**Kick-off: hydrogen survey drone and ground trolley**

Our coastal survey stations map shoreline from grass fields with no mains power. They want a fixed-wing drone driven by a hydrogen fuel cell, with its hydrogen carried as solid fuel and not as bottled gas. It comes with a cradle on a wheeled trolley. Station technicians will rig, fuel and repair it. We will build ten sets a year.

**Flight**
- Two hours at about 16 m/s with a 0.5 kg camera.
- 24 V drive, with 600 W available for a two-minute climb.
- Manoeuvres to 3 g; line launch with pulls to 230 N.
- Landing on rough grass, in dry weather, 0 to 30 °C.
- Steering must survive loss of drive power.

**Size and mass**
- Span up to 3.4 m; take-off mass up to 9 kg.
- No airframe item longer than 1.4 m when packed.
- On its trolley, packed for storage, it must pass a 1.4 m door.
- Complete set up to 55 kg.

**Interfaces**
- Camera body 54 × 60 × 36 mm, looking straight down, M3 holes on a 48 mm square, four-pole lead.
- Station gas hoses and couplings are rated at 16 bar. Nothing on board may exceed that, and released gas must go outside.
- Trolley repairs use the stations' 48.3 mm pipe stock.

**Handling**
- Drive and gas supply can each be made safe by hand, without tools.
- Fuel changed in the field within 15 minutes.

**Cost**
Aim for £16,000 a set, with at most £4,000 of airframe tooling.

We have machining, sheet-metal, welding, woodworking, plastics and paint shops. Our suppliers cover castings, mouldings, composites, extrusions, printed parts, circuit boards, springs and rubber.

The designer's answer:

## What two hours and 3 g demand

I budget 7.2 kg for the aircraft, so 7.7 kg at take-off. At 3 g the wing lifts 7.7 × 9.81 × 3 = 227 N, close to the launch pull.

With a lift-to-drag ratio of 12, drag is 75.5 / 12 = 6.3 N, or 101 W at 16 m/s. At 60% drive efficiency the motor takes 168 W. Heaters, fan and valve add about 19 W, and the converter loses some. A 200 W stack leaves 200 − 187 = 13 W for that, with almost nothing spare. As drag and drive efficiency are guesses, they and the converter's loss have to be measured; a shortfall needs a larger stack.

Two hours is 400 Wh. At 50% efficiency that needs 24 g of hydrogen, the whole charge. But at full load the stack gives 10 A at 20 V, and its 35 cells then use 26 g, before purging loses any. Lithium cells at 200 Wh/kg would weigh about 2 kg, so hydrogen saves no mass here; it is chosen for stations without mains.

## Arranging wing, propeller and tail

| Choice | Taken | Rejected |
|---|---|---|
| Span, at 0.72 m² | 3.0 m, 240 mm chord | 2.2 m adds about 1.3 N of induced drag, or 35 W at the motor. 3.4 m saves only 9 W and, with the same joints, makes the packed panel 1.4 m long |
| Landing | Belly, folding propeller | Wheels add mass and catch in rough grass |
| Tail | T-tail, 269 mm above the thrust line | A low tailplane would lie near the grass |
| Fuselage skin | Two formed plastic halves | Laminated carbon is stiffer, but its moulds would strain the £4,000 tooling limit, and it takes long handwork |
| Trolley | Sawn pipe in bought clamps | A welded frame needs a welder for every new pipe |

At 16 m/s the lift coefficient is 75.5 / (157 × 0.72) = 0.67, comfortable for a flat-bottomed section 32 mm thick.

The wing divides 500 mm from the centre. Each panel's 20 mm carbon tube slides 200 mm into a 22 mm sleeve. A 6 mm pin sets the incidence, and a set screw in its groove keeps the panel on. Beside the centre block, the sleeve carries 0.0755 × 1,418² / 2 = 76 N m at 3 g. With a section modulus of 317 mm³ that is 240 MPa, ignoring relief from the wing's own weight. I choose roll-wrapped carbon tube, and the wing needs a load test.

## Releasing hydrogen a pellet at a time

Heating the whole charge at once would put 24 g of gas into 1.1 litres: over 300 bar. So the fuel is 100 pellets of 3 g, each on its own 10 W heater. They sit on five carriers in insulating foam. One pellet adds about 3.3 bar, which the controller can manage. If the stack stops drawing, pressure should end near 11 bar. The relief valve opens at 12. A 16 bar burst disc can open slightly above 16, so I take one of 15 bar ± 5%, which gives way by 15.75.

A hot pellet goes on giving gas, even with the heaters off. So a hand valve on the left flank, below the wing, empties the can and stays open once turned. At 1 bar above the air outside, hydrogen leaves at about 0.12 g a second through each square millimetre; the valve's 2 mm bore passes 0.6 × 3.1 × 0.12 = 0.22 g a second. The two pellets that may be hot together hold 2 × 24 / 100 = 0.48 g, and need far longer than two seconds to give it, so the can stays below 1 bar.

The can is aluminium, 120 mm outside with a 1.2 mm wall. At 16 bar its hoop stress is 1.6 × 58.8 / 1.2 = 78 MPa. Each cap sees 17 kN. Twelve M4 screws alone would carry 1.4 kN each, and an M6 tie rod shares that load.

The 174 mm cartridge lies under the wing, its middle within about 50 mm of the centre of gravity. The fuselage is already open under the wing, and a flank door would cut it a second time, so the cartridge comes out upward with the wing off.

## Getting 50 m³/h through the fuselage

At about 200 W of heat, 50 m³/h warms by 12 K. The openings must not throttle the fan:

- Inlet: six chin slots and twelve cheek slots, 5,430 mm².
- Outlet: twelve flank slots and four round vents, 8,040 mm².

The estimated loss is 102 Pa, mostly in the stack, and the fan gives about that at this flow. A foam gasket makes its air pass through the cells.

## Climb power and control forces

At 22.2 V, 27 A make 600 W, but if the battery falls to 21 V they make only 567 W. So the controller is limited to 29 A, as 29 × 21 = 609 W, with the throttle held to 600 W and a 40 A fuse for the motor. The generator board takes about 1 A more. The converter supplies 8 A and a 1.35 Ah battery up to 22 A, so two minutes use at most 0.73 Ah. At 6,500 rpm the motor's lasting 0.6 N m makes only 408 W, so a full climb works it harder than that.

| Axis | Need | Available |
|---|---|---|
| Propeller, cruise | 0.35 N m | 0.6 N m lasting, 1.1 peak |
| Aileron, 25° at 25 m/s | 0.25 N m | 0.31 lasting, 0.94 peak |
| Elevator, 20° at 25 m/s | 0.26 N m | 0.16 lasting, 0.48 peak |
| Rudder, 25° at 25 m/s | 0.05 N m | 0.21 lasting, 0.62 peak |

Surface needs use estimated hinge coefficients. Full elevator at 25 m/s is therefore for short use only. All four servos are alike, with steel gears and ball-raced outputs. The surfaces hang on bonded aramid strips, which leave no bearing play.

The motor drives directly through two ball bearings. At 340 rpm/V, 1.1 N m takes 39 A in the phases, under the 40 A limit. A 21 g blade pulls about 1.1 kN at 6,500 rpm. It turns on a pivot screw whose 3 mm plain shank is in double shear at about 78 MPa.

The blade tip reaches 228 mm from the shaft, while the belly lies only about 79 mm below it. The controller parks the blades level, and they fold back 50° onto pins.

## Carrying the launch pull

The M5 eye sits in a solid chin. The nose slides over a bonded ring and is held by four M3 screws, about 58 N each if shared evenly. They stand 70° and 140° from the crown, in unbroken wall. The strip behind the hatch is only 16 mm wide and 1.3 mm thick, so I keep them out of it.

## Making ten sets

| Pieces | Material and process | What it asks of the shape |
|---|---|---|
| Fuselage halves | PC-ABS, vacuum-formed and routed | Split on the centre plane, no undercuts |
| Nose, hatch, fairing, tail cone, fin, tips, wing ribs, payload and battery trays | PA12, powder-printed | Thin walls, local bosses |
| Frames, rails, shelf, board tray | Birch plywood, laser-cut | Flat, self-locating slots |
| Wing and tail skins | Polycarbonate, laser-cut and hot-bent | One sheet round each nose |
| Cores | Foam, hot-wire cut | Constant section |
| Rear spars | Spruce, sawn | Plain strips |
| Cartridge shell | 6061-T6, turned | Round seal seats |
| Firewall | 6061-T6, laser-cut and drilled | Flat plate |
| Yoke; propeller adapter | 7075-T6, milled; turned | Accurate pivots and centring |
| Boards | FR4, bought to drawing | Standard plugs |
| Trolley pipes | 6061-T6, sawn | Square ends |
| Cradle | Pine and plywood, sawn and laser-cut | Screwed joints |

Motor, stack, fan, valves, servos, carbon tubes, pipe clamps and castors are bought. A padded curved rest stands beside each upper end rail of the trolley, held by two cable ties; welded on, it would need a welder for every new rail. The tow bar is cut from the same 48.3 mm pipe as the frame, about 0.4 kg heavier than one of 22 mm tube, which the pipe stock could not replace.

## Wires, hoses and the way in

Wing leads pass behind the spar and tail leads run down inside the fin. Gas runs from filter to regulator, supply valve, stack and purge valve, in 6 mm hose except for a short nipple between regulator and supply valve. Purge, relief and burst lines each have an outlet in the left flank. So has the hand valve, under its knob; its hose comes from the cartridge's fill coupling, which has no other use in the aircraft.

Frames and rails are slotted together first. The tail's leads are laid in the right half before the left closes it. The fuel cell enters from the front through the nose ring; then come cartridge, nose, tailplane, wing and propeller. Batteries and safety plugs are reached through a magnetic hatch.

## Check against the brief

The model below still lacks the switch at the launch eye that is named under the weak spots, and hydrogen for two hours at full stack load; both must be in it before release.

| Target | Verdict |
|---|---|
| Two hours, 16 m/s, 0.5 kg | Missed at full stack load: 26 g of hydrogen needed, 24 g carried. It takes a larger charge or a more efficient stack, then a flight test |
| 600 W for two minutes, 24 V | Supply met down to 21 V: 29 × 21 = 609 W, and two minutes take 0.73 of the battery's 1.35 Ah. Whether the battery holds 21 V at 0 °C, and how hot the motor gets, is to be tested |
| 3 g | Spar 240 MPa; complete airframe to be tested |
| 230 N launch | Missed: the lock that keeps the propeller parked on the line has to be worked out. Pull test needed before the first launch |
| Grass landing; 0 to 30 °C | To be tested |
| Steering after power loss | Not shown yet: the separate control battery holds 7.4 × 3.3 = 24 Wh, of which autopilot, radios and satellite receiver take 3.8 × 2 = 7.6 Wh; the draw of servos and camera has to be measured |
| Span 3.4 m | Met: 3.0 m |
| Take-off 9 kg; set 55 kg | Met by estimate: 7.7 kg; 46.4 kg with camera |
| Packed item and door, 1.4 m | Met: 1.22 m, outer panels off |
| Camera | Met: 60 × 66 mm bay, 6 mm free above the 36 mm height, matching holes and socket |
| 16 bar, gas released outside | Outlets provided, and the burst disc gives way by 15.75 bar; pressure control and can to be tested |
| 48.3 mm pipe | Met: the frame's twelve pipes and the tow bar are plain sawn lengths of it, and the rests are tied on |
| Safe by hand | Met. Drive: arming plug. Gas: its plug cuts the heaters and shuts the valves, and the hand valve, reached with the wing on, passes 0.22 g a second at 1 bar, against 0.48 g in all from two hot pellets |
| Fuel change, 15 minutes | To be tested; the wing must come off |
| £16,000 and £4,000 tooling | Not costed, which must be done before release; formed shells, printed parts, cut plywood and clamped pipe serve it |

Weak spots, all still open:

- A hot pellet cannot be stopped, even with the generator plug out; the hand valve has to be opened as well. The stations have yet to be asked whether they can work with that second step.
- The launch line crosses the propeller disc, so the blades must stay parked until it drops away. The eye lies behind the disc, so a switch there must lock the motor until a second after the line has left it, time enough to fall clear. How it feels the line, and how it keeps the motor locked if it fails itself, has to be worked out.
- The thin shells near the tail cone need a load test.
- Cruise leaves little power to recharge the climb battery. Without that, a second full climb would need 2 × 0.73 = 1.46 Ah of its 1.35, so the stations must say how many they fly; more than one calls for a larger battery.

design.py (build123d, millimetres) builds the pieces and their assembly, and ends with product, the parts list, where each made piece names the folder of its shop programs. Its other words: bodies: what moves as one, the first standing still; joins: how the copies of a body hold; joints: a tree, each at 0 in the pose drawn; stops: copies that meet at the end of a range; loops: pins that close a linkage; cables: drawn only; order: each copy with the way it comes from, and how far; show: about six seconds of the product at work; bends: pressed aside as the other moves; yearly: how many are made in a year; spec: the ratings, loads, sizes and flows of such a product; drives: what moves each axis; tools: tool points with their payload; balances: it walks, flies, swims or balances. Part 1 of 5:

FILE: design.py
"""Fixed-wing survey drone with a solid-hydrogen fuel cell, in its cradle on a trolley."""

import math
from bisect import bisect
from functools import cache

from build123d import *


BOND = 0.1  # glue line
UP = (Align.CENTER, Align.CENTER, Align.MIN)
DOWN = (Align.CENTER, Align.CENTER, Align.MAX)

# ---- Fuselage. Aircraft frame: x toward the nose, y toward the left tip, z up from the thrust line.
THRUST_LINE = 966  # above the ground
HULL = [  # station, half width, keel, widest line, crown
    (-468, 4, 31, 37, 42), (-420, 17, 16, 37, 54), (-350, 34, -2, 36, 70), (-290, 47, -17, 35, 83),
    (-225, 60, -31, 34, 94), (-140, 75, -47, 33, 107), (-50, 87, -61, 32, 117), (60, 96, -72, 31, 125),
    (170, 99, -77, 29, 126), (270, 98, -79, 26, 123), (360, 93, -78, 22, 114), (445, 84, -75, 18, 98),
    (520, 73, -69, 12, 81), (590, 58, -57, 6, 62), (620, 49, -48, 3, 50), (644, 39, -39, 0, 39)]
FULLNESS = 2.35  # of the upper half of a section; 2 is an ellipse
TAIL_END, TAIL_SEAM, NOSE_SEAM, NOSE_END = HULL[0][0], -230, 445, HULL[-1][0]
SHELL_WALL, NOSE_WALL, NOSE_FRONT_T, TAIL_WALL, FAIRING_WALL = 1.1, 1.3, 3, 1.1, 1.2
SHELL_SEAM = 0.16  # glue line between the half shells
LINING = SHELL_WALL + 0.15  # outside of the hull to what is bonded into it
SILL = 89  # the wing's seat
BAY_AFT, BAY_FRONT, BAY_CORNER = 95, 346, 9  # opening under the wing
VENTS, VENT_D = [(-203, 50), (-99, 52)], 18
BREATHER_X, BREATHER_ANGLE, BREATHER_D = 372, 28, 4  # in each shell, from the crown
OUTLETS, OUTLET_D, HOSE_D = [(-36, 32), (-8, 32), (20, 32)], 10, 6  # of purge valve, relief valve and burst disc, in the left flank
HAND_VALVE_AT, HAND_VALVE_L = (105, 32), 24  # in the left flank too, clear of the ropes; length inside the skin
FAIRING_FRONT, FAIRING_RISE, FAIRING_EDGE = 364, 5, 0.9
THUMB_SCREW_X = 357
TAIL_SPIGOT, RING_LAP = 11, 13
NOSE_SCREW_ANGLES = (70, -70, 140, -140)  # from the crown, all in the unbroken wall below the hatch
HATCH = [(461, 130), (461, 66), (565, 47), (584, 68), (584, 130)]  # the opening, from the side
HATCH_GAP, HATCH_OPEN, HATCH_WALL = 0.5, 180, 2.8
HINGE_STATIONS, HINGE_STANDOFF, KNUCKLE_R, KNUCKLE_L, LUG_L = (485, 540), 3.9, 3.2, 25, 7
MAGNETS = [(548, -47, 52), (484, -56, 64)]
BRUSH_T, BRUSH_LAPS = 1.6, (3, 9)  # the thicker antenna wants longer bristles
CLIP_AT, TOW_EYE_X, EYE_SEAT = (586, 29), 633, 2
EYE_BOSS_D, EYE_BOSS_H = 14, 14
INLET_X, INLET, INLET_PITCH = 580, (30, 9), (34, 12)  # cooling air, under the chin
GRILLE_AT, GRILLE_SLOT, GRILLE_PITCH, GRILLE_COUNT = (546, -6), (32, 11), (36, 15), (4, 3)  # the main inlet, low in the nose's left cheek
GRILLE_RIM = 8  # of the thick wall round its slots
EXHAUST_AT, EXHAUST_SLOT, EXHAUST_PITCH, EXHAUST_COUNT = (-32, -9), (40, 16), (52, 26), (3, 2)  # low in both flanks, with the rear frame behind a post

# ---- Frames. Each stands from its station forward.
PLY, THICK_PLY, TRAY_PLY = 4, 6, 3
FAN_FRAME_X, WING_FRAME_X, REAR_FRAME_X, CRADLE_X = 347, 90, -60, (180, 275)
FRAME_BAND, KEEL_DEPTH = 20, 12
RAIL_Y, RAIL_BOTTOM, RAIL_TOP, RAIL_LUG, TENON = 38, -54, -36, 13, 12
WIRE_WAY, WIRE_WAY_D = (63, -27), 16
WING_RAIL_Y, WING_TENON_Y = 62, (52, 62)
HARNESS_Y, HARNESS_Z = 8, 81  # where the wing's leads are unplugged

# ---- Wing. Wing frame: origin under the trailing edge. A section is walked as (flat, radius, angle) steps.
SPAN, TRAILING_EDGE = 3000, 105
WING_SECTION = [(197, 160, 13), (1, 7, 115), (1, 26, 30), (1, 100, 20), (1, 320, 14)]
WING_SKIN, CORE_WALL, RIB_WALL = 0.5, 3, 1.0
CENTRE_HALF, PANEL_GAP, PANEL_L, TIP_SPIGOT = 500, 0.5, 890, 12
TIP_L = SPAN / 2 - CENTRE_HALF - PANEL_GAP - PANEL_L
BLOCK_HALF, RIB_W, BAY_W, CORE_L = 82, 20, 64, 396.5
SERVO_BAY_Y = (RIB_W + PANEL_L - TIP_SPIGOT) / 2
SPAR_AT, SLEEVE_D, SPAR_D, TUBE_WALL, JOINER_L = (170, 16), 22, 20, 1, 200
PIN_AT, PIN_D, PIN_L, PIN_GROOVE, PIN_GROOVE_W = (100, 14), 6, 36, 10, 3.4  # incidence pin
WING_WIRE_AT, WING_WIRE_D = (142, 16), 12
WING_BOLT_AT, BOLT_SEAT = (23, 70), 10
DOWEL_Y, DOWEL_Z, DOWEL_X = 30, 11, 218
AILERON_CHORD, HINGE_GAP, REAR_SPAR_T, END_GAP = 55, 1, 3, 2
WING_AFT = AILERON_CHORD + HINGE_GAP / 2
WING_REAR_SPAR_H, TAIL_REAR_SPAR_H = 11.5, 8
AILERON_L = PANEL_L - RIB_W - 2 * END_GAP
PITOT_Y, PITOT_Z, PITOT_L = 14, 12, 75
GPS_AT, GPS = (132, 55), (28, 28, 10)  # in the left tip, far from magnets and motor current

# ---- Tail
FIN_ROOT, FIN_TOP = (-238, 93), (-321, 262)  # leading edge
FIN_TE, FIN_SHOULDER, FIN_TAPER = -481, -350, 4.5
RUDDER_X, RUDDER_TOP, RUDDER_L = -425, 243, 169
FIN_FOOT, FIN_ROOF, FIN_LIP, FIN_POST, FIN_WALL = RUDDER_TOP - RUDDER_L - 2, 244, 7, 2.5, 1.5
TAILPLANE_AT, TAILPLANE_TILT, TAILPLANE_SPAN = (-429, 0, 269), -1.5, 648  # nose up: cruise at 16 m/s trims with the elevator centred
TAIL_SECTION = [(85, 100, 11), (1, 20, 22), (1, 2.5, 118), (2, 20, 20), (1, 100, 9), (1, 300, 4)]  # flat side up
THIN_SKIN, TAIL_BLOCK_HALF, TAIL_RIB_T = 0.3, 25, 2
TAIL_CORE_L = TAILPLANE_SPAN / 2 - TAIL_BLOCK_HALF - TAIL_RIB_T - 2 * BOND
TAIL_SPAR_AT, TAIL_SPAR_D, TAIL_SCREWS, TAIL_SCREW_SEAT, TAIL_HEAD_D = (88, 7), 6, (27, 98), 4, 8.5
TAIL_PLUG, TAIL_SOCKET, TAIL_PLUG_DROP = (7, 4.5, 5), (10, 14, 5), 13.5  # seat, length, nose; they mate as the tailplane is set down
ELEVATOR_POSE = 19  # trailing edge up

# ---- Control surfaces: chord, wedge angle, bevel of the nose
AILERON, ELEVATOR, RUDDER = (AILERON_CHORD - HINGE_GAP / 2, 12, 40), (72, 6, 24), (RUDDER_X - FIN_TE - HINGE_GAP / 2, 2 * FIN_TAPER, 32)
WEDGE_TE, WEDGE_R = 1.0, 0.8
AILERON_THROW, ELEVATOR_THROW, RUDDER_THROW = 25, 20, 25
STRIP_W, STRIP_T = 16, 0.3
HORN_H, HORN_T = 18, 2
SERVO_L, SERVO_T, SERVO_H, SERVO_LUGS, SERVO_HOLES, SERVO_OFFSET = 30, 10, 32, 44, 37, 8  # thin wing servo
ARM_R, ARM_PLANE = 20, 19.5
WING_SERVO_AT, TAIL_SERVO_AT, FIN_SERVO_AT = (112, 8), (60, 2.5), (-375, 120)
TAIL_HOLES, TAIL_HOLE_D = (*TAIL_SCREWS, TAIL_SERVO_AT[0]), 7  # in the tailplane's underside
COVER_SCREWS, COVER_T = (56, 40), 0.8
CLEVIS_L, CLEVIS_W, ROD_L = 25, 6, 45

FIREWALL_T, MOTOR_D, MOTOR_L, MOTOR_BOLTS, BELL_BOLTS = 3, 74, 22, 30, 23
MOTOR_X = NOSE_END + FIREWALL_T
FIREWALL_BOLTS, NOSE_BORE = 60, 40
ADAPTER_FLANGE, ADAPTER_FLANGE_T, ADAPTER_COLUMN, ADAPTER_SEAT, ADAPTER_L, SHAFT_D = 30, 3, 16, 8, 38, 8
DRIVE_PIN_R, ADAPTER_BORE_L = 6, 5
YOKE_L, YOKE_W, YOKE_T, PIVOT_R, PIVOT_Z, ROOT_T, ROOT_R, SHANK_W = 84, 18, 20, 36, 14, 8, 6, 13
FORK_GAP = ROOT_T + 0.2
PIVOT_L, PIVOT_SHANK = 25, YOKE_W - 1  # the pivot's plain shank carries the blade and bears in both cheeks
PROP_R, BLADE_FOLD, STOP_PIN_D, STOP_REACH = 228, 50, 3, 5.5  # folded so far, the blades clear antennas, tow eye and hinge
BLADE = [(50, 12, 7, 80), (66, 20, 5, 38), (90, 31, 4, 25), (125, 35, 3.2, 18), (165, 31, 2.4, 14), (205, 21, 1.6, 11), (PROP_R, 8, 1, 10)]  # radius, chord, thickness, pitch

# ---- Nose bay
TRAY_Z, TRAY_T, POST_L = -8, 3, 45
TRAY_EDGE, TRAY_FEET = [(456, 34), (462, 63), (565, 50), (576.5, 38)], [(x, side * y) for x, y in ((470, 57), (559, 44)) for side in (-1, 1)]
SHELF_Z = TRAY_Z + TRAY_T + POST_L
SHELF = [(464, -49), (526, -49), (540, -47), (540, -37), (531, -35), (531, 15), (496, 15), (496, 4), (464, 4)]  # leaves batteries, plugs and fuse open to the hatch
POSTS = [(470, -42), (470, -1), (534, -42), (527, 0)]
BATTERY_X, MAIN_BATTERY, CONTROL_BATTERY = 554, (40, 35, 76), (40, 25, 76)  # they stand upright in a well
BATTERY_HALF, WELL_FLOOR, WELL_RIM, WELL_WALL, WELL_PLAY, STRAP_W = (MAIN_BATTERY[1] + CONTROL_BATTERY[1]) / 2, -33, 12, 1.5, 0.5, 16
WELL_HALF, BATTERY_STRAP_X = BATTERY_HALF + WELL_PLAY + WELL_WALL, 558
ESC, ESC_X, LEDGE_Z, LEDGE_T, ESC_TIES = (60, 28, 11), 595, -30, 2, (-20, 20)
CONVERTER, CONVERTER_AT, CONVERTER_HOLES = (48, 34, 20), (501, -21), (40, 26)
POWER_BOARD, POWER_BOARD_AT, POWER_HOLES, POWER_SPACER_L = (66, 48), (497, 28), (58, 40), 20
XT60, XT30, XT_L = (8, 16, 7.2, 4.4), (5.2, 10.2, 5, 2.6), 12  # width, length, pitch and pin; the chamfered end is minus
POWER_PLUGS = {"stack": (XT60, -24, 7, 0), "battery": (XT60, 24, 7, 0), "motor": (XT60, -8, 7, 180), "arming": (XT60, 8, 7, 180), "generator": (XT30, -8, -9, 0)}  # kind, x, y, turn
POWER_PADS = {"converter in": (-25, -13, 0), "converter out": (-3, -19, 180)}  # x, y, turn
WIRE_PITCH, WIRE_HOLE = 6, 2.2
SENSE_AT = (-17, -20)
BOARD_T, SPACER_L = 1.6, 5
SOCKET_HEIGHTS = {"XH": 7, "PH": 6, "ZH": 4.5}  # the small plugs are JST, by series
AUTOPILOT_AT, AUTOPILOT_HOLES = (507, -25), 30.5
RADIO_AT, RECEIVER_AT, RECEIVER = (474, -20), (510, 6), (24, 18, 13)
PAYLOAD_X, PAYLOAD_BAY, PAYLOAD_WALL, PAYLOAD_FLOOR, PAYLOAD_RIM, PAYLOAD_HOLES = 500, (60, 66), 2, -55, -48, (48, 48)
PAYLOAD_LUGS, LUG_SEAT, LUG_T = [PAYLOAD_X + way * 36.5 for way in (-1, 1)], -62, 2
PAYLOAD_LUG_W, PAYLOAD_PLAY = 9, 0.3
WINDOW_D, WINDOW_T, WINDOW_Z = 44, 2, -66
PAYLOAD_SOCKET_AT, PAYLOAD_SOCKET = (464, -20), (8, 19, 10)  # its plug hangs behind the camera
ANTENNAS = [((474, -22, 69), 0.3, 128, 7), ((511, 10, 56), 0.16, 122, 11)]  # foot, lean to the left, length, diameter

# ---- Fuel cell
STACK_Z, STACK_DEPTH, STACK_H, CELLS, CELL_PITCH, END_CELL_T, END_PLATE_T, COLLECTOR_T = 20, 44, 84, 35, 2.7, 3, 10, 0.75
CELLS_H, CHANNEL_H = 72, 60
SHROUD_X, SHROUD_FLANGE, SHROUD_WALL, SHROUD_EARS = FAN_FRAME_X + PLY, 3, 1.2, (50, 100)
BUFFER_PITCH, BUFFER_L = (112, 60), 20
BUFFERS = [(a * BUFFER_PITCH[0] / 2, STACK_Z + b * BUFFER_PITCH[1] / 2) for a in (-1, 1) for b in (-1, 1)]
STACK_X = SHROUD_X + SHROUD_FLANGE + BUFFER_L
GASKET, MOUTH, GASKET_T, GASKET_SQUEEZE = (100, CELLS_H), (94, CHANNEL_H + 2), 5, 1.5
SHROUD_L = STACK_X - SHROUD_X - GASKET_T + GASKET_SQUEEZE
FAN_S, FAN_T, FAN_P, FAN_BORE, FAN_HUB = 80, 25, 71.5, 76.4, 35
VALVE_Y, VALVE_Z, VALVE_H, REGULATOR_H, NIPPLE_L, VALVE_SCREWS, REGULATOR_SCREWS = 71, 0, 32, 22, 6, 24, 14
REGULATOR_Z = VALVE_Z + VALVE_H / 2 + NIPPLE_L + REGULATOR_H / 2
VALVE_HOLES = [(y, z + way * pitch / 2) for y, z, pitch in ((-VALVE_Y, VALVE_Z, VALVE_SCREWS), (VALVE_Y, VALVE_Z, VALVE_SCREWS), (-VALVE_Y, REGULATOR_Z, REGULATOR_SCREWS)) for way in (-1, 1)]

# ---- Pellet cartridge. Cartridge frame: z from the closed end toward the lid.
# A pellet adds 3.3 bar to the 1.1 l of free room, and cannot be stopped once it is hot. It is slow to heat, so the next is started under 5.5 bar,
# but only while the pressure and the gas that the started pellets have still to give are under 7.5 bar together: 11 bar if the stack takes nothing.
# The carriers take turns. The relief valve opens at 12 bar and shuts again; the burst disc gives way between 14.25 and 15.75 bar, and the can is for 16.
CARTRIDGE_X, CARTRIDGE_Z, END_PLAY = 317, 15, 0.3
CAN_D, CAN_WALL, CAN_SEAT_D, CAN_SEAT_L = 120, 1.2, 116, 17
CAP_FLANGE, CAP_SKIRT, CAP_RECESS_D, BASE_FLOOR, LID_FLOOR = 1.5, 10, 104, 6, 7
CAP_SPIGOT_D, GROOVE_D, GROOVE_AT, GROOVE_W, ORING_CORD, ROD_HOLE = 115.9, 112.8, 11.5, 2.7, 2, 6.6
RIM_SCREW_Z, RIM_SCREW_ANGLES, CORD_ANGLE, RIM_HOLE = 7.5, range(15, 360, 30), 90, 4.2  # outside the seal; with the tie rod they hold a cap's 17 kN
CARRIERS, CARRIER_D, CARRIER_T, CARRIER_NOTCH = 5, 114, 1, (8, 5)
FIRST_SPACER, LAYER_SPACER, LAST_SPACER, POCKET_T = 6, 25, 30, 20
PELLET_D, PELLET_L, HEATER_D, POCKET_D = 16, 18, 12, 17.2  # the pocket leaves 15% to swell
PELLET_RINGS = [(23, 7), (44.5, 13)]  # radius, count
PELLET_PLACES = [(r, 90 - 360 * (k + 0.5) / n) for r, n in PELLET_RINGS for k in range(n)]  # radius, angle
PELLETS = [(r * math.cos(math.radians(angle)), r * math.sin(math.radians(angle))) for r, angle in PELLET_PLACES]
CARRIER_Z = [CAP_SKIRT + BASE_FLOOR + FIRST_SPACER + k * (CARRIER_T + LAYER_SPACER) for k in range(CARRIERS)]
CARTRIDGE_L = CARRIER_Z[-1] + CARRIER_T + LAST_SPACER + LID_FLOOR + CAP_SKIRT
BARREL_L = CARTRIDGE_L - 2 * CAP_FLANGE
BARREL_HOLES_Z = (RIM_SCREW_Z - CAP_FLANGE, BARREL_L + CAP_FLANGE - RIM_SCREW_Z)
PORT_R, PORT_D, PORT_PITCH, PORT_STUD, PORT_SEAL = 36, 9.728, 0.907, 9, (15.88, 10.37, 2.03)  # G1/8, with its bonded seal
PORT_ANGLES = {"filter": 185, "sensor": 140, "fill": 100, "connector": 60, "relief": 20, "burst": -20}
STRAP_X = (200, 260)
BOARD_TRAY_L = CARTRIDGE_X - CARTRIDGE_L - END_PLAY - WING_FRAME_X - PLY - BOND
GENERATOR_BOARD, GENERATOR_HOLES = (44, 100), (36, 64)
GENERATOR_PLUGS = {"supply": (17, 22), "fan": (17, 13), "purge": (17, 4), "valve": (17, -5), "thermistor": (17, -14), "autopilot": (17, -23), "carriers": (-18, 14), "pressure": (-18, -20)}
GENERATOR_SERIES = dict.fromkeys(GENERATOR_PLUGS, "PH") | {"supply": "XH", "thermistor": "ZH", "pressure": "ZH"}  # on this board, like plugs have like pins
CARRIER_PLUGS = {"in": (-9, 37), "out": (9, 37)}

# ---- Trolley, in the ground frame
PIPE_D, PIPE_WALL = 48.3, 2.8  # 1 1/2 inch pipe
LEG_X, LEG_Y, TOP_RAIL, LOW_RAIL, FLANGE_TOP = 340, (-220, 1420), 705, 430, 315
CLAMP_D, CLAMP_PLAY, SOCKET_L, SOCKET_FLOOR, CLAMP_SCREW_AT = 60, 0.4, 68, 27, 52
FLANGE_W, FLANGE_T, FLANGE_SOCKET, CASTOR_BOLTS = 125, 10, 48, 90
CASTOR_TOP = FLANGE_TOP - FLANGE_T
WHEEL_D, WHEEL_W, RIM_D, TRAIL, FORK_W, FORK_T = 200, 62, 112, 38, 100, 8
REST_R, REST_ANGLE, REST_W, REST_T, REST_WEB_T, REST_NECK = 165, 52, 40, 3, 6, 6
REST_TIE_X, REST_TAB, REST_SLOT = (-85, 85), (32, 60), (10, 4)  # cable ties hold the rest's tabs to the side of the rail
BEAM_X, BEAM_W, BEAM_H, BEAM_Y = (-410, 490), 70, 45, 116
BEAM_TOP = TOP_RAIL + PIPE_D / 2 + BEAM_H
SADDLE_X, SADDLE_W, SADDLE_T, SADDLE_H, PLATE_T = (380, 53), 300, 45, 78, 9
SEAT_HEIGHTS, SEAT_R, SEAT_ANGLE = (94, 102), 104, 60  # front and rear, above the beams
PLATE_SCREWS, PLATE_SCREW_Z, PILOT_DEPTH = (-104, -52, 0, 52, 104), 27, 26
PAD_D, PAD_BORE = 44, 14
TOW_BAR_D, TOW_BAR_WALL, TOW_BAR_Y, TOW_BAR_TIES = PIPE_D, PIPE_WALL, (-140, 360), (-60, 190)
RAIL_TIES = (465, 955, 1080)  # on the upper front rail
ROPE_D, LASHING_D, LASHING_X = 5, 7, (296, -296)


# ======== Shapes that several pieces are cut from

def rad(angle):
    return math.radians(angle)


def polar(r, angle):
    return r * math.cos(rad(angle)), r * math.sin(rad(angle))


def towards(origin, z_dir, x_dir=None):
    """A place whose z axis points along z_dir."""
    return Plane(origin=origin, x_dir=x_dir, z_dir=z_dir).location


def block(xs, ys, zs):
    """A box between two values on each axis."""
    (x0, x1), (y0, y1), (z0, z1) = sorted(xs), sorted(ys), sorted(zs)
    return Solid.make_box(x1 - x0, y1 - y0, z1 - z0, Plane((x0, y0, z0)))


def peg(d, start, way, length):
    """A cylinder that starts at a point."""
    return Solid.make_cylinder(d / 2, length, Plane(origin=start, z_dir=way))


def drilled(d, start, way, depth):
    """A blind hole with the drill's point."""
    point = Plane(origin=Vector(start) + Vector(way).normalized() * depth, z_dir=way)
    return peg(d, start, way, depth).fuse(Solid.make_cone(d / 2, 0, d / 2 / math.tan(rad(59)), point))


def hull_row(x):
    """Half width, keel, widest line and crown at a station, on a fair curve through HULL."""
    k = min(max(bisect([r[0] for r in HULL], x) - 1, 0), len(HULL) - 2)
    step = HULL[k + 1][0] - HULL[k][0]
    t = (x - HULL[k][0]) / step

    def slope(i, j):
        a, b = HULL[max(i - 1, 0)], HULL[min(i + 1, len(HULL) - 1)]
        return (b[j] - a[j]) / (b[0] - a[0]) * step

    return [(1 - t) ** 2 * ((1 + 2 * t) * HULL[k][j] + t * slope(k, j)) + t * t * ((3 - 2 * t) * HULL[k + 1][j] + (t - 1) * slope(k + 1, j)) for j in (1, 2, 3, 4)]


def hull_sizes(x, inset=0.0):
    """The same, inset square to the skin, with the fullness, which fades to a circle at the motor."""
    (width, keel, mid, crown), ahead = hull_row(x), hull_row(x + 1)
    width, keel, crown = (v + way * inset * math.hypot(1, w - v) for v, w, way in ((width, ahead[0], -1), (keel, ahead[1], 1), (crown, ahead[3], -1)))
    return width, keel, mid, crown, 2 + (FULLNESS - 2) * math.tanh(max(NOSE_END - x, 0) / 60)


def half_width(x, z, inset=0.0, rise=0.0):
    width, keel, mid, crown, n = hull_sizes(x, inset)
    n, high = (n, crown + rise - mid) if z > mid else (2, mid - keel)
    return width * (1 - (abs(z - mid) / high) ** n) ** (1 / n)


def half_outline(x, inset, side, rise=0.0):
    """One side of a section, from keel to crown."""
    width, keel, mid, crown, n = hull_sizes(x, inset)
    points = []
    for k in range(13):
        c, s = polar(1, 15 * k - 90)
        r = (abs(c) ** n + abs(s) ** n) ** (-1 / n) if s > 0 else 1
        points.append(Vector(x, side * width * c * r * (0 < k < 12), mid + s * r * (crown + rise - mid if s > 0 else mid - keel)))
    ways = [Vector(0, way * side * width * math.pi / 12, 0) for way in (1, -1)]
    return Edge.make_spline(points, ways, parameters=list(range(13)), scale=False)


def stations(aft, front, step=30):
    count = max(round((front - aft) / step), 2)
    return [aft + (front - aft) * k / count for k in range(count + 1)]


def fairing_rise(x):
    return FAIRING_RISE * math.sin(math.pi * (x - BAY_AFT) / 360)


@cache
def hull(aft, front, inset=0.0, faired=False):
    """The solid fuselage between two stations; faired lifts its crown over the wing."""
    return Solid.make_loft([Wire([half_outline(x, inset, side, faired * fairing_rise(x)) for side in (1, -1)]) for x in stations(aft, front, 30 if front < 600 else 18)])


def half_shell(side):
    """One side of the fuselage skin, before its openings are cut."""
    rims = []
    for x in stations(TAIL_SEAM, NOSE_SEAM):
        outer, inner = half_outline(x, 0, side), half_outline(x, SHELL_WALL, side)
        rims.append(Wire([outer, Edge.make_line(outer @ 1, inner @ 1), inner, Edge.make_line(inner @ 0, outer @ 0)]))
    return Solid.make_loft(rims)


def on_hull(x, angle):
    """The point of the skin at a station, at an angle from the crown toward the left, and the way out there."""
    def point(x, angle):
        width, keel, mid, crown, n = hull_sizes(x)
        s, c = polar(1, angle)
        r = (abs(c) ** n + abs(s) ** n) ** (-1 / n) if s > 0 else 1
        return Vector(x, width * c * r, mid + s * r * (crown - mid if s > 0 else mid - keel))

    along, around = point(x + 1, angle) - point(x - 1, angle), point(x, angle + 0.5) - point(x, angle - 0.5)
    return point(x, angle), along.cross(around).normalized()


def on_flank(x, z, side):
    """The point of the skin at a station and a height, and the way out there."""
    slope_x, slope_z = (half_width(x + 1, z) - half_width(x - 1, z)) / 2, half_width(x, z + 0.5) - half_width(x, z - 0.5)
    return Vector(x, side * half_width(x, z), z), Vector(-slope_x, side, -slope_z).normalized()


def frame_outline(x, inset=LINING):
    """The face of a frame (y, z as its x, y) that fits the hull through the ply's thickness."""
    both = [Face(Wire([Plane.YZ.offset(at).to_local_coords(half_outline(at, inset, side)) for side in (1, -1)])) for at in (x, x + PLY)]
    return min(both, key=lambda face: face.area)


def walk(steps, start, inset=0.0):
    """Flats and arcs, turning left from (start, inset): the edges, the last point and the last heading."""
    at, heading, edges = Vector(start, inset), 0, []
    for k, (flat, radius, angle) in enumerate(steps):
        end = at + Vector(*polar(flat - start * (k == 0), heading))
        centre = end + Vector(*polar(radius - inset, heading + 90))
        middle, after = (centre + Vector(*polar(radius - inset, heading - 90 + angle * f)) for f in (0.5, 1))
        edges += [Edge.make_line(at, end), Edge.make_three_point_arc(end, middle, after)]
        at, heading = after, heading + angle
    return edges, at, heading


def last_flat(steps, aft, inset=0.0):
    """Length and end of the flat that runs back from the last arc to aft."""
    _, at, heading = walk(steps, 0, inset)
    length = (aft - at.X) / math.cos(rad(heading))
    return length, at + Vector(*polar(length, heading))


def section(steps, inset, aft):
    """An aerofoil's face, inset from its outside and cut square at aft."""
    edges, at, _ = walk(steps, aft, inset)
    end = last_flat(steps, aft, inset)[1]
    return Face(Wire([*edges, Edge.make_line(at, end), Edge.make_line(end, (aft, inset))]))


def sheet_section(steps, thickness, start, last):
    """The section of a sheet that is bent along the steps."""
    edges, ends = [], []
    for inset in (0, thickness):
        run, at, heading = walk(steps, start, inset)
        ends.append(at + Vector(*polar(last, heading)))
        edges += [*run, Edge.make_line(at, ends[-1])]
    return Face(Wire([*edges, Edge.make_line(*ends), Edge.make_line((start, 0), (start, thickness))]))


def skin_section(steps, thickness):
    return sheet_section(steps, thickness, 0, last_flat(steps, 0)[0])


def wedge(chord, angle, bevel):
    """The steps round a control surface, from its trailing edge along the hinge side."""
    corners = (90 + bevel, 90 - bevel + angle)
    trims = [WEDGE_R * math.tan(rad(a / 2)) for a in corners]
    nose = (WEDGE_TE + chord * math.tan(rad(angle))) / (math.cos(rad(bevel)) + math.sin(rad(bevel)) * math.tan(rad(angle)))
    return [(chord - trims[0], WEDGE_R, corners[0]), (nose - sum(trims), WEDGE_R, corners[1])]


def prism(face, y0, y1, hanging=False):
    """A section drawn out along y; hanging turns its flat side up."""
    plane = Plane((0, y0, 0), (1, 0, 0), (0, 1 if hanging else -1, 0))
    return Solid.extrude(plane * face, (0, y1 - y0, 0))


def wing_top(x):
    """Height of the wing's upper skin over its rear flat."""
    return last_flat(WING_SECTION, x)[1].Y


def fin_half(x):
    return WEDGE_TE / 2 + (x - FIN_TE) * math.tan(rad(FIN_TAPER))


def fin(inset, aft, low, high):
    """The solid fin between two heights: flat flanks, and a rounded, swept nose."""
    rims = []
    for z in (low, FIN_ROOT[1], high):
        nose = FIN_ROOT[0] + (FIN_TOP[0] - FIN_ROOT[0]) * max(z - FIN_ROOT[1], 0) / (FIN_TOP[1] - FIN_ROOT[1]) - 1.3 * inset
        hip = (FIN_SHOULDER + nose) / 2
        at = lambda x, side, part=1.0: Vector(x, side * (fin_half(x) - inset) * part, z)
        edges = [Edge.make_line(at(aft, -1), at(aft, 1))]
        for side in (1, -1):
            edges += [Edge.make_line(at(aft, side), at(FIN_SHOULDER, side)),
                      Edge.make_bezier(at(FIN_SHOULDER, side), at(hip, side), at(nose, side, 0.45), at(nose, side, 0))]
        rims.append(Wire(edges))
    return Solid.make_loft(rims, ruled=True)


def band(rounds, thickness, width):
    """A strap drawn tight, anticlockwise, round circles (x, y, r); it lies along z."""
    rounds = [(Vector(x, y), r) for x, y, r in rounds]
    pairs = list(zip(rounds, rounds[1:] + rounds[:1]))
    normals = [math.degrees(math.atan2((b - a).Y, (b - a).X) - math.acos((ra - rb) / (b - a).length)) for (a, ra), (b, rb) in pairs]
    loops = []
    for grow in (0, thickness):
        edges = []
        for k, ((a, ra), (b, rb)) in enumerate(pairs):
            turn = (normals[k] - normals[k - 1]) % 360
            edges += [Edge.make_three_point_arc(*(a + Vector(*polar(ra + grow, normals[k - 1] + turn * f)) for f in (0, 0.5, 1))),
                      Edge.make_line(a + Vector(*polar(ra + grow, normals[k])), b + Vector(*polar(rb + grow, normals[k])))]
        loops.append(Wire(edges))
    return Solid.extrude(Pos(0, 0, -width / 2) * Face(loops[1], loops[:1]), (0, 0, width))


# ======== Frames of the main groups, within the aircraft frame

AIR = Pos(0, 0, THRUST_LINE)
WING = Pos(TRAILING_EDGE, 0, SILL)
PANELS = [WING * Pos(0, side * (CENTRE_HALF + PANEL_GAP), 0) for side in (-1, 1)]  # right, left
TAILPLANE = Location(TAILPLANE_AT, (0, TAILPLANE_TILT, 0))
CARTRIDGE = towards((CARTRIDGE_X, 0, CARTRIDGE_Z), (-1, 0, 0), (0, -1, 0))
NOSE_SCREWS = [towards(*on_hull(NOSE_SEAM + RING_LAP / 2, angle)) for angle in NOSE_SCREW_ANGLES]
GROMMETS = [towards(*on_flank(*at, 1)) * Pos(0, 0, -SHELL_WALL / 2) for at in OUTLETS]
HAND_VALVE = towards(*on_flank(*HAND_VALVE_AT, 1)) * Pos(0, 0, BOND)
CLIP_SCREW = towards(*on_flank(*CLIP_AT, -1))
TOW_EYE = towards(on_hull(TOW_EYE_X, 180)[0], (0, 0, -1), (1, 0, 0)) * Pos(0, 0, EYE_SEAT)
BREATHERS = {side: towards(*on_hull(BREATHER_X, side * BREATHER_ANGLE)) for side in (-1, 1)}
FLANK = polar(1, FIN_TAPER)
FIN_COVER = towards((FIN_SERVO_AT[0], fin_half(FIN_SERVO_AT[0]), FIN_SERVO_AT[1] + 3), (-FLANK[1], FLANK[0], 0), (*FLANK, 0))
FIN_COVER_SCREWS = [FIN_COVER * Pos(a * COVER_SCREWS[0] / 2, b * COVER_SCREWS[1] / 2, COVER_T) for a in (-1, 1) for b in (-1, 1)]


def hatch_hinge():
    """z along the pin, x out of the skin, y up the skin."""
    (x0, z0), (x1, z1) = HATCH[1:3]
    (a, out_a), (b, out_b) = (on_flank(x, z0 + (z1 - z0) * (x - x0) / (x1 - x0), 1) for x in HINGE_STATIONS)
    along = (b - a).normalized()
    out = (out_a + out_b - along * (out_a + out_b).dot(along)).normalized()
    return Plane((a + b) / 2 + out * HINGE_STANDOFF, out, along)


HINGE = hatch_hinge()


def antenna_place(foot, lean):
    """An antenna leans forward, square to the hatch's pin, so that a narrow slot passes it."""
    pin = HINGE.z_dir
    return towards(foot, (-(pin.Y * lean + pin.Z) / pin.X, lean, 1))



def make_shell(side):
    with BuildPart() as shell:
        add(half_shell(side) & block((TAIL_SEAM + BOND, NOSE_SEAM - BOND), (side * SHELL_SEAM / 2, side * 120), (-100, 140)))
        with BuildSketch(Plane.XZ):
            with Locations(((BAY_AFT + BAY_FRONT) / 2, SILL + 50)):
                RectangleRounded(BAY_FRONT - BAY_AFT, 100, BAY_CORNER)
            with Locations(*VENTS):
                Circle(VENT_D / 2)
            with Locations(EXHAUST_AT), GridLocations(*EXHAUST_PITCH, *EXHAUST_COUNT):
                SlotOverall(*EXHAUST_SLOT)
        extrude(amount=120, both=True, mode=Mode.SUBTRACT)
        add(peg(4.5, (THUMB_SCREW_X, 0, 100), (0, 0, 1), 30), mode=Mode.SUBTRACT)
        with Locations(BREATHERS[side]):
            Cylinder(BREATHER_D / 2, 8, mode=Mode.SUBTRACT)
        if side > 0:
            with Locations(*GROMMETS, HAND_VALVE):
                Cylinder(OUTLET_D / 2, 8, mode=Mode.SUBTRACT)
    return shell.part


def make_right_shell():
    return make_shell(-1)


def make_left_shell():
    return make_shell(1)


def hatch_cutter(gap):
    with BuildPart() as cutter:
        with BuildSketch(Plane.XZ) as outline:
            Polygon(*HATCH, align=None)
            fillet(outline.vertices().sort_by(Axis.Y)[:2], 6)
            if gap:
                offset(amount=-gap, kind=Kind.INTERSECTION)
        extrude(amount=100, both=True)
    return cutter.part


@cache
def nose_skin(wall):
    return hull(NOSE_SEAM, NOSE_END).cut(hull(NOSE_SEAM - 2, NOSE_END - NOSE_FRONT_T, wall))


def motor_holes():
    """The motor's four M4 on a 30 circle, its shaft's clearance and four air windows."""
    with BuildSketch() as holes:
        Circle(7)
        with PolarLocations(MOTOR_BOLTS / 2, 4, 45):
            Circle(2.25)
        with PolarLocations(24, 4):
            SlotOverall(24, 12, rotation=90)
    return holes.sketch


def payload_outline(gap):
    """The payload tray from below, with its two lugs."""
    with BuildSketch() as outline:
        with Locations((PAYLOAD_X, 0)):
            RectangleRounded(*[size + 2 * (PAYLOAD_WALL + gap) for size in PAYLOAD_BAY], 4 + gap)
            SlotCenterToCenter(PAYLOAD_LUGS[1] - PAYLOAD_LUGS[0], PAYLOAD_LUG_W + 2 * gap)
    return outline.sketch


def make_nose():
    within = hull(NOSE_SEAM + 1, NOSE_END - 1, NOSE_WALL / 2)
    doubler = nose_skin(HATCH_WALL) & within
    with BuildPart() as nose:
        add(nose_skin(NOSE_WALL))
        add(doubler & block((HINGE_STATIONS[0] - 12, HINGE_STATIONS[1] + 12), (0, 100), (25, 100)))  # under the hinge
        add(doubler & block((PAYLOAD_LUGS[1], NOSE_END), (-20, 20), (-100, -33)))  # along the chin
        with BuildSketch(Plane.XZ) as grille:
            with Locations(GRILLE_AT), GridLocations(*GRILLE_PITCH, *GRILLE_COUNT):
                SlotOverall(*GRILLE_SLOT)
        field = grille.sketch.bounding_box()
        add(doubler & block((field.min.X - GRILLE_RIM, field.max.X + GRILLE_RIM), (0, 100), (field.min.Z - GRILLE_RIM, field.max.Z + GRILLE_RIM)))  # round the grille
        extrude(amount=-100, mode=Mode.SUBTRACT)
        add(hatch_cutter(0), mode=Mode.SUBTRACT)
        with BuildSketch(Plane.YZ.offset(NOSE_END)):
            add(motor_holes())
            Circle(NOSE_BORE / 2)  # the motor's screws bear on the firewall itself
        extrude(amount=-5, mode=Mode.SUBTRACT)
        with Locations(Plane.YZ.offset(NOSE_END - 1).location), PolarLocations(FIREWALL_BOLTS / 2, 4, 45):
            Cylinder(4.5, 8, align=DOWN)
            Cylinder(2, 14, mode=Mode.SUBTRACT)
        with BuildSketch(Plane.XY.offset(-40)):
            with Locations((INLET_X, 0)), GridLocations(*INLET_PITCH, 2, 3):
                SlotOverall(*INLET)
        extrude(amount=-40, mode=Mode.SUBTRACT)
        add(block((ESC_X - ESC[1] / 2, ESC_X + ESC[1] / 2), (-60, 60), (LEDGE_Z - LEDGE_T, LEDGE_Z)) & within)  # ledge for the speed controller
        for at in TRAY_FEET:
            add(peg(9, (*at, TRAY_Z), (0, 0, -1), 50) & within)
            add(peg(4, (*at, TRAY_Z), (0, 0, -1), 7), mode=Mode.SUBTRACT)
        for x in PAYLOAD_LUGS:  # the payload tray is screwed up against these two ribs, which bridge its lugs
            arch = block((x - 5, x + 5), [side * (PAYLOAD_LUG_W / 2 + PAYLOAD_PLAY) for side in (-1, 1)], (-90, LUG_SEAT))
            add((block((x - 4.5, x + 4.2), (-12, 12), (-90, LUG_SEAT + 8)) - arch) & within)
            add(peg(4, (x, 0, LUG_SEAT), (0, 0, 1), 8), mode=Mode.SUBTRACT)
        with BuildSketch(Plane.XY.offset(LUG_SEAT)):
            add(payload_outline(PAYLOAD_PLAY))
        extrude(amount=-30, mode=Mode.SUBTRACT)
        with BuildSketch(Plane.XY.offset(LUG_SEAT)):
            with Locations((PAYLOAD_X, 0)):
                RectangleRounded(*[size + 2 * (PAYLOAD_WALL + PAYLOAD_PLAY) for size in PAYLOAD_BAY], 4 + PAYLOAD_PLAY)
        extrude(amount=20, mode=Mode.SUBTRACT)
        for x, y, z in MAGNETS:  # ledges for the hatch
            add((peg(9, (x, y, z - 6), (0, 0, 1), 6) + block((x - 4.5, x + 4.5), (y, y - 18), (z - 6, z - 3))) & within)
            add(peg(6.2, (x, y, z), (0, 0, -1), 3), mode=Mode.SUBTRACT)
        with Locations(HINGE.location):
            for way in (-1, 1):  # hinge lugs
                ends = (way * (KNUCKLE_L / 2 + 0.4), way * (KNUCKLE_L / 2 + 0.4 + LUG_L))
                add(peg(2 * KNUCKLE_R, (0, 0, ends[0]), (0, 0, way), LUG_L) + block((-HINGE_STANDOFF - 1, 1), (-9, -1.2), ends))
            add(block((-HINGE_STANDOFF - 1, -1), (-9, -KNUCKLE_R - 0.5), (-8, 8)))  # the open hatch lies on this stop
            Cylinder(1 + BOND, KNUCKLE_L + 2 * LUG_L + 2, mode=Mode.SUBTRACT)
        with Locations(CLIP_SCREW):
            add(peg(12, (0, 0, -0.7), (0, 0, -1), 1.8))  # flat seat for the cable clip
            Cylinder(1.7, 8, mode=Mode.SUBTRACT)
        chin_top = spot(TOW_EYE, z=-EYE_BOSS_H).Z
        add(block((TOW_EYE_X - EYE_BOSS_D / 2 - 2, NOSE_END), (-40, 40), (-60, chin_top)) & within)  # round the tow eye the chin is solid, up to the front wall
        add(block((ESC_X + ESC[1] / 2 + 4, TOW_EYE_X), (-2, 2), (-60, chin_top)) & within)
        with Locations(TOW_EYE):
            Cylinder(EYE_BOSS_D / 2, EYE_BOSS_H - 1, align=DOWN)
            Cylinder(3, EYE_BOSS_H + 1, align=DOWN, mode=Mode.SUBTRACT)
        with Locations(*NOSE_SCREWS):
            Cylinder(1.7, 8, mode=Mode.SUBTRACT)
    return nose.part


def make_payload_tray():
    """A piece of the belly that comes out with the camera on it."""
    with BuildPart() as tray:
        with BuildSketch(Plane.XY.offset(PAYLOAD_RIM)):
            with Locations((PAYLOAD_X, 0)):
                RectangleRounded(*[size + 2 * PAYLOAD_WALL for size in PAYLOAD_BAY], 4)
        extrude(amount=-40)
        with BuildSketch(Plane.XY.offset(LUG_SEAT)):
            add(payload_outline(0))
        extrude(amount=-26)
        add(hull(NOSE_SEAM, NOSE_END), mode=Mode.INTERSECT)
        with BuildSketch(Plane.XY.offset(PAYLOAD_RIM)) as bay:
            with Locations((PAYLOAD_X, 0)):
                RectangleRounded(*PAYLOAD_BAY, 2)
        add(Solid.extrude(bay.sketch.face(), (0, 0, -40)) & hull(NOSE_SEAM - 2, NOSE_END - NOSE_FRONT_T, PAYLOAD_WALL), mode=Mode.SUBTRACT)
        within = hull(NOSE_SEAM + 1, NOSE_END - 1, NOSE_WALL / 2)
        for at in GridLocations(*PAYLOAD_HOLES, 2, 2):  # the camera's feet
            foot = at.position + Vector(PAYLOAD_X, 0, PAYLOAD_FLOOR)
            add(peg(9, foot, (0, 0, -1), 25) & within)
            add(peg(4, foot, (0, 0, -1), 6), mode=Mode.SUBTRACT)
        add(peg(WINDOW_D + 5, (PAYLOAD_X, 0, WINDOW_Z + WINDOW_T + 1), (0, 0, -1), 20) & within)
        with Locations((PAYLOAD_X, 0, WINDOW_Z)):  # the glass lies well above the belly
            Cylinder(WINDOW_D / 2 + 2 * BOND, 10, align=UP, mode=Mode.SUBTRACT)
            Cylinder(WINDOW_D / 2 - 2, 20, align=DOWN, mode=Mode.SUBTRACT)
        with Locations(*[(x, 0, LUG_SEAT - LUG_T) for x in PAYLOAD_LUGS]):
            Cylinder(1.7, LUG_T, align=UP, mode=Mode.SUBTRACT)
            Cylinder(3.2, 20, align=DOWN, mode=Mode.SUBTRACT)
    return tray.part


def antenna_way(k, lap=0):
    """The room that an antenna takes in the swinging hatch: a notch for the rear one, a slot for the front one."""
    (foot, lean, _, d), aft = ANTENNAS[k], (30, 0)[k]
    line = Axis(foot, antenna_place(foot, lean).z_axis.direction)
    clear = abs((HINGE.origin - line.position).cross(line.direction).dot(HINGE.z_dir)) - d / 2 - 2
    with BuildPart() as room:
        with BuildSketch(HINGE.offset(HINGE.to_local_coords(Vector(foot)).Z - aft / 2)):
            Circle(160)
            Circle(clear - lap, mode=Mode.SUBTRACT)
        extrude(amount=(d + aft) / 2 + 1 + lap, both=True)
    return room.part


def make_hatch():
    with BuildPart() as hatch:
        add(nose_skin(HATCH_WALL) & hatch_cutter(HATCH_GAP))
        for x, y, z in MAGNETS:
            add(block((x - 6, x + 6), (y, y - 20), (z - 10, z)), mode=Mode.SUBTRACT)
            add(peg(9, (x, y, z), (0, 0, 1), 20) & hull(NOSE_SEAM + 1, NOSE_END - 1, NOSE_WALL / 2) & hatch_cutter(HATCH_GAP + 0.2))
            add(peg(6.2, (x, y, z), (0, 0, 1), 3), mode=Mode.SUBTRACT)
        with Locations(HINGE.location):
            add(peg(2 * KNUCKLE_R, (0, 0, -KNUCKLE_L / 2), (0, 0, 1), KNUCKLE_L) + block((-HINGE_STANDOFF - 1, 1), (1.2, 9), (-KNUCKLE_L / 2, KNUCKLE_L / 2)))
            Cylinder(1.2, KNUCKLE_L, mode=Mode.SUBTRACT)
        add([antenna_way(k) for k in range(len(ANTENNAS))], mode=Mode.SUBTRACT)
    return hatch.part


def make_nose_ring():
    """Bonded into the shells; the nose slides onto it."""
    aft, front = NOSE_SEAM - RING_LAP, NOSE_SEAM + RING_LAP
    with BuildPart() as ring:
        add(hull(aft, NOSE_SEAM - 0.5, LINING))
        add(hull(NOSE_SEAM - 0.5, front, NOSE_WALL + 0.2))
        add(hull(aft - 1, front + 1, NOSE_WALL + 2), mode=Mode.SUBTRACT)
        with Locations(*NOSE_SCREWS):
            add(peg(8, (0, 0, -NOSE_WALL - 1), (0, 0, -1), 4.5))
            Cylinder(2, 16, mode=Mode.SUBTRACT)
    return ring.part


def fairing_edge(x):
    """Half width at which the fairing stands FAIRING_EDGE over the wing."""
    upright = Edge.make_line((x - TRAILING_EDGE, 0), (x - TRAILING_EDGE, 50))
    crest = max(point.Y for point in section(WING_SECTION, 0, 0).intersect(upright).vertices())
    return half_width(x, SILL + crest + FAIRING_EDGE, rise=fairing_rise(x))


def make_fairing():
    outer = hull(BAY_AFT + 0.5, FAIRING_FRONT, 0, True)
    bolts = [(TRAILING_EDGE + WING_BOLT_AT[0], side * WING_BOLT_AT[1]) for side in (-1, 1)]
    seat = hull_row(THUMB_SCREW_X)[3]
    with BuildPart() as fairing:
        add(outer)
        add(hull(BAY_AFT - 1, FAIRING_FRONT + 1, FAIRING_WALL, True), mode=Mode.SUBTRACT)
        for at in bolts:  # feet under the wing bolts
            add(peg(16, (*at, SILL), (0, 0, 1), 40) & hull(BAY_AFT + 1, 160, FAIRING_WALL / 2, True))
        add(block((0, 400), (-120, 120), (-100, SILL + 0.4)), mode=Mode.SUBTRACT)
        add(block((BAY_AFT - 1, BAY_AFT + BAY_CORNER), (-120, 120), (0, SILL + BAY_CORNER)), mode=Mode.SUBTRACT)  # leak vents
        add(block((BAY_FRONT - BAY_CORNER - 2, 400), (-120, 120), (0, SILL + 13)), mode=Mode.SUBTRACT)
        add(WING * prism(section(WING_SECTION, -BOND, -1), -120, 120), mode=Mode.SUBTRACT)
        add(block((TRAILING_EDGE + 150, BAY_FRONT), (-120, 120), (0, SILL + 11)), mode=Mode.SUBTRACT)
        for at in bolts:
            add(peg(12, (*at, SILL + BOLT_SEAT), (0, 0, 1), 30), mode=Mode.SUBTRACT)
            add(block((at[0] - 6, at[0] + 6), (at[1], 2 * at[1]), (SILL + BOLT_SEAT, SILL + 40)), mode=Mode.SUBTRACT)
            add(peg(5.5, (*at, SILL), (0, 0, 1), 30), mode=Mode.SUBTRACT)
        with BuildSketch():  # a blunt edge where it runs out on the wing
            with BuildLine():
                edge = [(x, fairing_edge(x)) for x in stations(140, 332, 12)]
                Spline(*edge)
                Polyline(edge[0], (edge[0][0], 120), (edge[-1][0], 120), edge[-1])
            make_face()
            mirror(about=Plane.XZ)
        extrude(amount=140, dir=(0, 0, 1), mode=Mode.SUBTRACT)
        add(peg(10, (THUMB_SCREW_X, 0, seat + 0.8 + FAIRING_RISE), (0, 0, -1), 10) - hull(BAY_FRONT, FAIRING_FRONT + 10, -BOND))  # bears on the shells
        add(peg(4.5, (THUMB_SCREW_X, 0, seat - 2), (0, 0, 1), 20), mode=Mode.SUBTRACT)
    return fairing.part

def under_fin(rise=0.0):
    """The room that the tail cone takes, up to its seam with the fin."""
    return hull(TAIL_END, TAIL_SEAM, -rise) + block((TAIL_END - 1, TAIL_SEAM - 20), (-14, 14), (HULL[0][2], FIN_FOOT + rise))


def make_tail_cone():
    lip, post = FIN_WALL + BOND, RUDDER_X + FIN_POST
    with BuildPart() as cone:
        add(hull(TAIL_END, TAIL_SEAM))
        add(hull(TAIL_SEAM, TAIL_SEAM + TAIL_SPIGOT, LINING))
        add(fin(0, TAIL_END, HULL[0][3], FIN_TOP[1]) & block((TAIL_END, TAIL_SEAM), (-20, 20), (0, FIN_FOOT)))
        add(fin(lip, post + BOND, 50, FIN_TOP[1]) & under_fin(FIN_LIP))  # the fin is bonded over this lip
        add(hull(TAIL_END + 25, TAIL_SEAM - 4, TAIL_WALL), mode=Mode.SUBTRACT)
        add(hull(TAIL_SEAM - 4, TAIL_SEAM + TAIL_SPIGOT + 1, LINING + 1.5), mode=Mode.SUBTRACT)
        add(fin(lip + 1.5, post + BOND + 1.5, 42, FIN_TOP[1]), mode=Mode.SUBTRACT)
    return cone.part


def make_fin():
    x, z = FIN_SERVO_AT
    solid_fin = fin(TAIL_WALL / 2, RUDDER_X + 1, 60, FIN_TOP[1])
    tailplane = TAILPLANE * prism(section(TAIL_SECTION, 0, -20), -30, 30, True) + TAILPLANE * block((-60, 140), (-30, 30), (-3, 30))
    with BuildPart() as blade:
        add(fin(0, RUDDER_X + HINGE_GAP / 2, FIN_FOOT, FIN_TOP[1]))
        add(fin(FIN_WALL, RUDDER_X + FIN_POST, 42, FIN_ROOF), mode=Mode.SUBTRACT)
        add(hull(TAIL_END, TAIL_SEAM), mode=Mode.SUBTRACT)
        with BuildSketch(Plane(TAILPLANE).offset(-17)):  # saddle for the tailplane
            with Locations((sum(TAIL_SCREWS) / 2 - 4, 0)):
                SlotOverall(100, 32)
        extrude(amount=12)
        with Locations(*[TAILPLANE * Pos(u, 0, -15) for u in TAIL_SCREWS]):
            Cylinder(4.5, 14, align=DOWN)
        add(tailplane, mode=Mode.SUBTRACT)
        with Locations(*[TAILPLANE * Pos(u, 0, 0) for u in TAIL_SCREWS]):
            Cylinder(2.5, 26, align=DOWN, mode=Mode.SUBTRACT)
        with Locations(TAILPLANE * Pos(TAIL_SERVO_AT[0], 0, 0)):
            Cylinder(TAIL_SOCKET[0] / 2, 34, align=DOWN, mode=Mode.SUBTRACT)  # seat of the elevator servo's socket
        add(block((x - SERVO_LUGS / 2 - 1, x + SERVO_LUGS / 2 + 1), (2, 20), (z - SERVO_H / 2 - 3, z + ARM_PLANE + 5)), mode=Mode.SUBTRACT)
        add(block((x + SERVO_OFFSET - 16, x + SERVO_OFFSET + 16), (-20, -2), (z + ARM_PLANE - 2, z + ARM_PLANE + 2)), mode=Mode.SUBTRACT)
        for way in (-1, 1):  # bosses for the servo's lugs
            at = (x + way * SERVO_HOLES / 2, -1, z)
            add(peg(6, at, (0, -1, 0), 15) & solid_fin)
            add(peg(1.7, at, (0, -1, 0), 5.2), mode=Mode.SUBTRACT)
        for place in FIN_COVER_SCREWS:  # posts from skin to skin
            add(place * peg(6, (0, 0, -COVER_T - 0.3), (0, 0, -1), 25) & solid_fin)
            add(place * peg(1.7, (0, 0, 0), (0, 0, -1), 8.5), mode=Mode.SUBTRACT)
    return blade.part


def make_latch_block():
    """Bonded to the fan frame and across the shells' seam; takes the fairing's thumb screw."""
    aft, crown = FAN_FRAME_X + PLY, hull_row(THUMB_SCREW_X)[3]
    with BuildPart() as latch:
        add(block((aft, aft + 14), (-10, 10), (crown - 12, crown + 5)) & hull(aft - 5, aft + 25, LINING))
        add(peg(5, (THUMB_SCREW_X, 0, crown + 5), (0, 0, -1), 20), mode=Mode.SUBTRACT)
    return latch.part


# ======== Frames and rails of birch plywood

def keel_notch(x, crown=False):
    """The notch in a frame for the keel or the spine."""
    edge = [hull_sizes(at, LINING)[3 if crown else 1] for at in (x, x + PLY)]
    inner = min(edge) - KEEL_DEPTH - BOND if crown else max(edge) + KEEL_DEPTH + BOND
    return Pos(0, inner + (20 if crown else -20)) * Face.make_rect(THICK_PLY + 2 * BOND, 40)


def mortises():
    """For the tenons of the two cartridge rails and the two wing rails."""
    with BuildSketch() as holes:
        with Locations(*[(side * RAIL_Y, (RAIL_BOTTOM + RAIL_TOP) / 2) for side in (-1, 1)]):
            Rectangle(PLY + 2 * BOND, TENON + 2 * BOND)
        with Locations(*[(side * sum(WING_TENON_Y) / 2, SILL - THICK_PLY / 2) for side in (-1, 1)]):
            Rectangle(WING_TENON_Y[1] - WING_TENON_Y[0] + 2 * BOND, THICK_PLY + 2 * BOND)
    return holes.sketch


def make_fan_frame():
    with BuildPart() as frame:
        with BuildSketch():
            add(frame_outline(FAN_FRAME_X))
            add([keel_notch(FAN_FRAME_X), mortises()], mode=Mode.SUBTRACT)
            with Locations((0, STACK_Z)):
                RectangleRounded(FAN_S + 1, FAN_S + 1, 4, mode=Mode.SUBTRACT)
                with GridLocations(*SHROUD_EARS, 2, 2):
                    Circle(2.75, mode=Mode.SUBTRACT)
            with Locations(*BUFFERS):
                Circle(3.5, mode=Mode.SUBTRACT)  # room for the screws' heads
            with Locations(*VALVE_HOLES):
                Circle(1.7, mode=Mode.SUBTRACT)
            for side in (-1, 1):
                with Locations((side * HARNESS_Y, HARNESS_Z)):
                    Circle(WING_WIRE_D / 2, mode=Mode.SUBTRACT)
                with Locations((side * (WIRE_WAY[0] - 3), WIRE_WAY[1] - 3)):
                    Circle(WIRE_WAY_D / 2, mode=Mode.SUBTRACT)
                with Locations((side * VALVE_Y, VALVE_Z)):
                    Circle(5.5, mode=Mode.SUBTRACT)
                with Locations((side * DOWEL_Y, SILL + DOWEL_Z)):
                    Circle(3.1, mode=Mode.SUBTRACT)
        extrude(amount=PLY)
    return frame.part


def make_wing_frame():
    with BuildPart() as frame:
        with BuildSketch():
            add(frame_outline(WING_FRAME_X, FRAME_BAND - 4))
            with Locations((0, (RAIL_TOP + SILL - THICK_PLY) / 2)):
                Rectangle(200, SILL - THICK_PLY - RAIL_TOP - 12, mode=Mode.INTERSECT)
        extrude(amount=PLY)
        window = frame.part
    with BuildPart() as frame:
        with BuildSketch():
            add(frame_outline(WING_FRAME_X))
            add([keel_notch(WING_FRAME_X), mortises()], mode=Mode.SUBTRACT)
            with Locations((0, SILL + 5)):
                SlotOverall(70, 18, mode=Mode.SUBTRACT)
        extrude(amount=PLY)
        add(window, mode=Mode.SUBTRACT)
    return frame.part


def make_rear_frame():
    with BuildPart() as frame:
        with BuildSketch():
            add(frame_outline(REAR_FRAME_X))
            add([frame_outline(REAR_FRAME_X, FRAME_BAND), keel_notch(REAR_FRAME_X), keel_notch(REAR_FRAME_X, True)], mode=Mode.SUBTRACT)
        extrude(amount=PLY)
    return frame.part
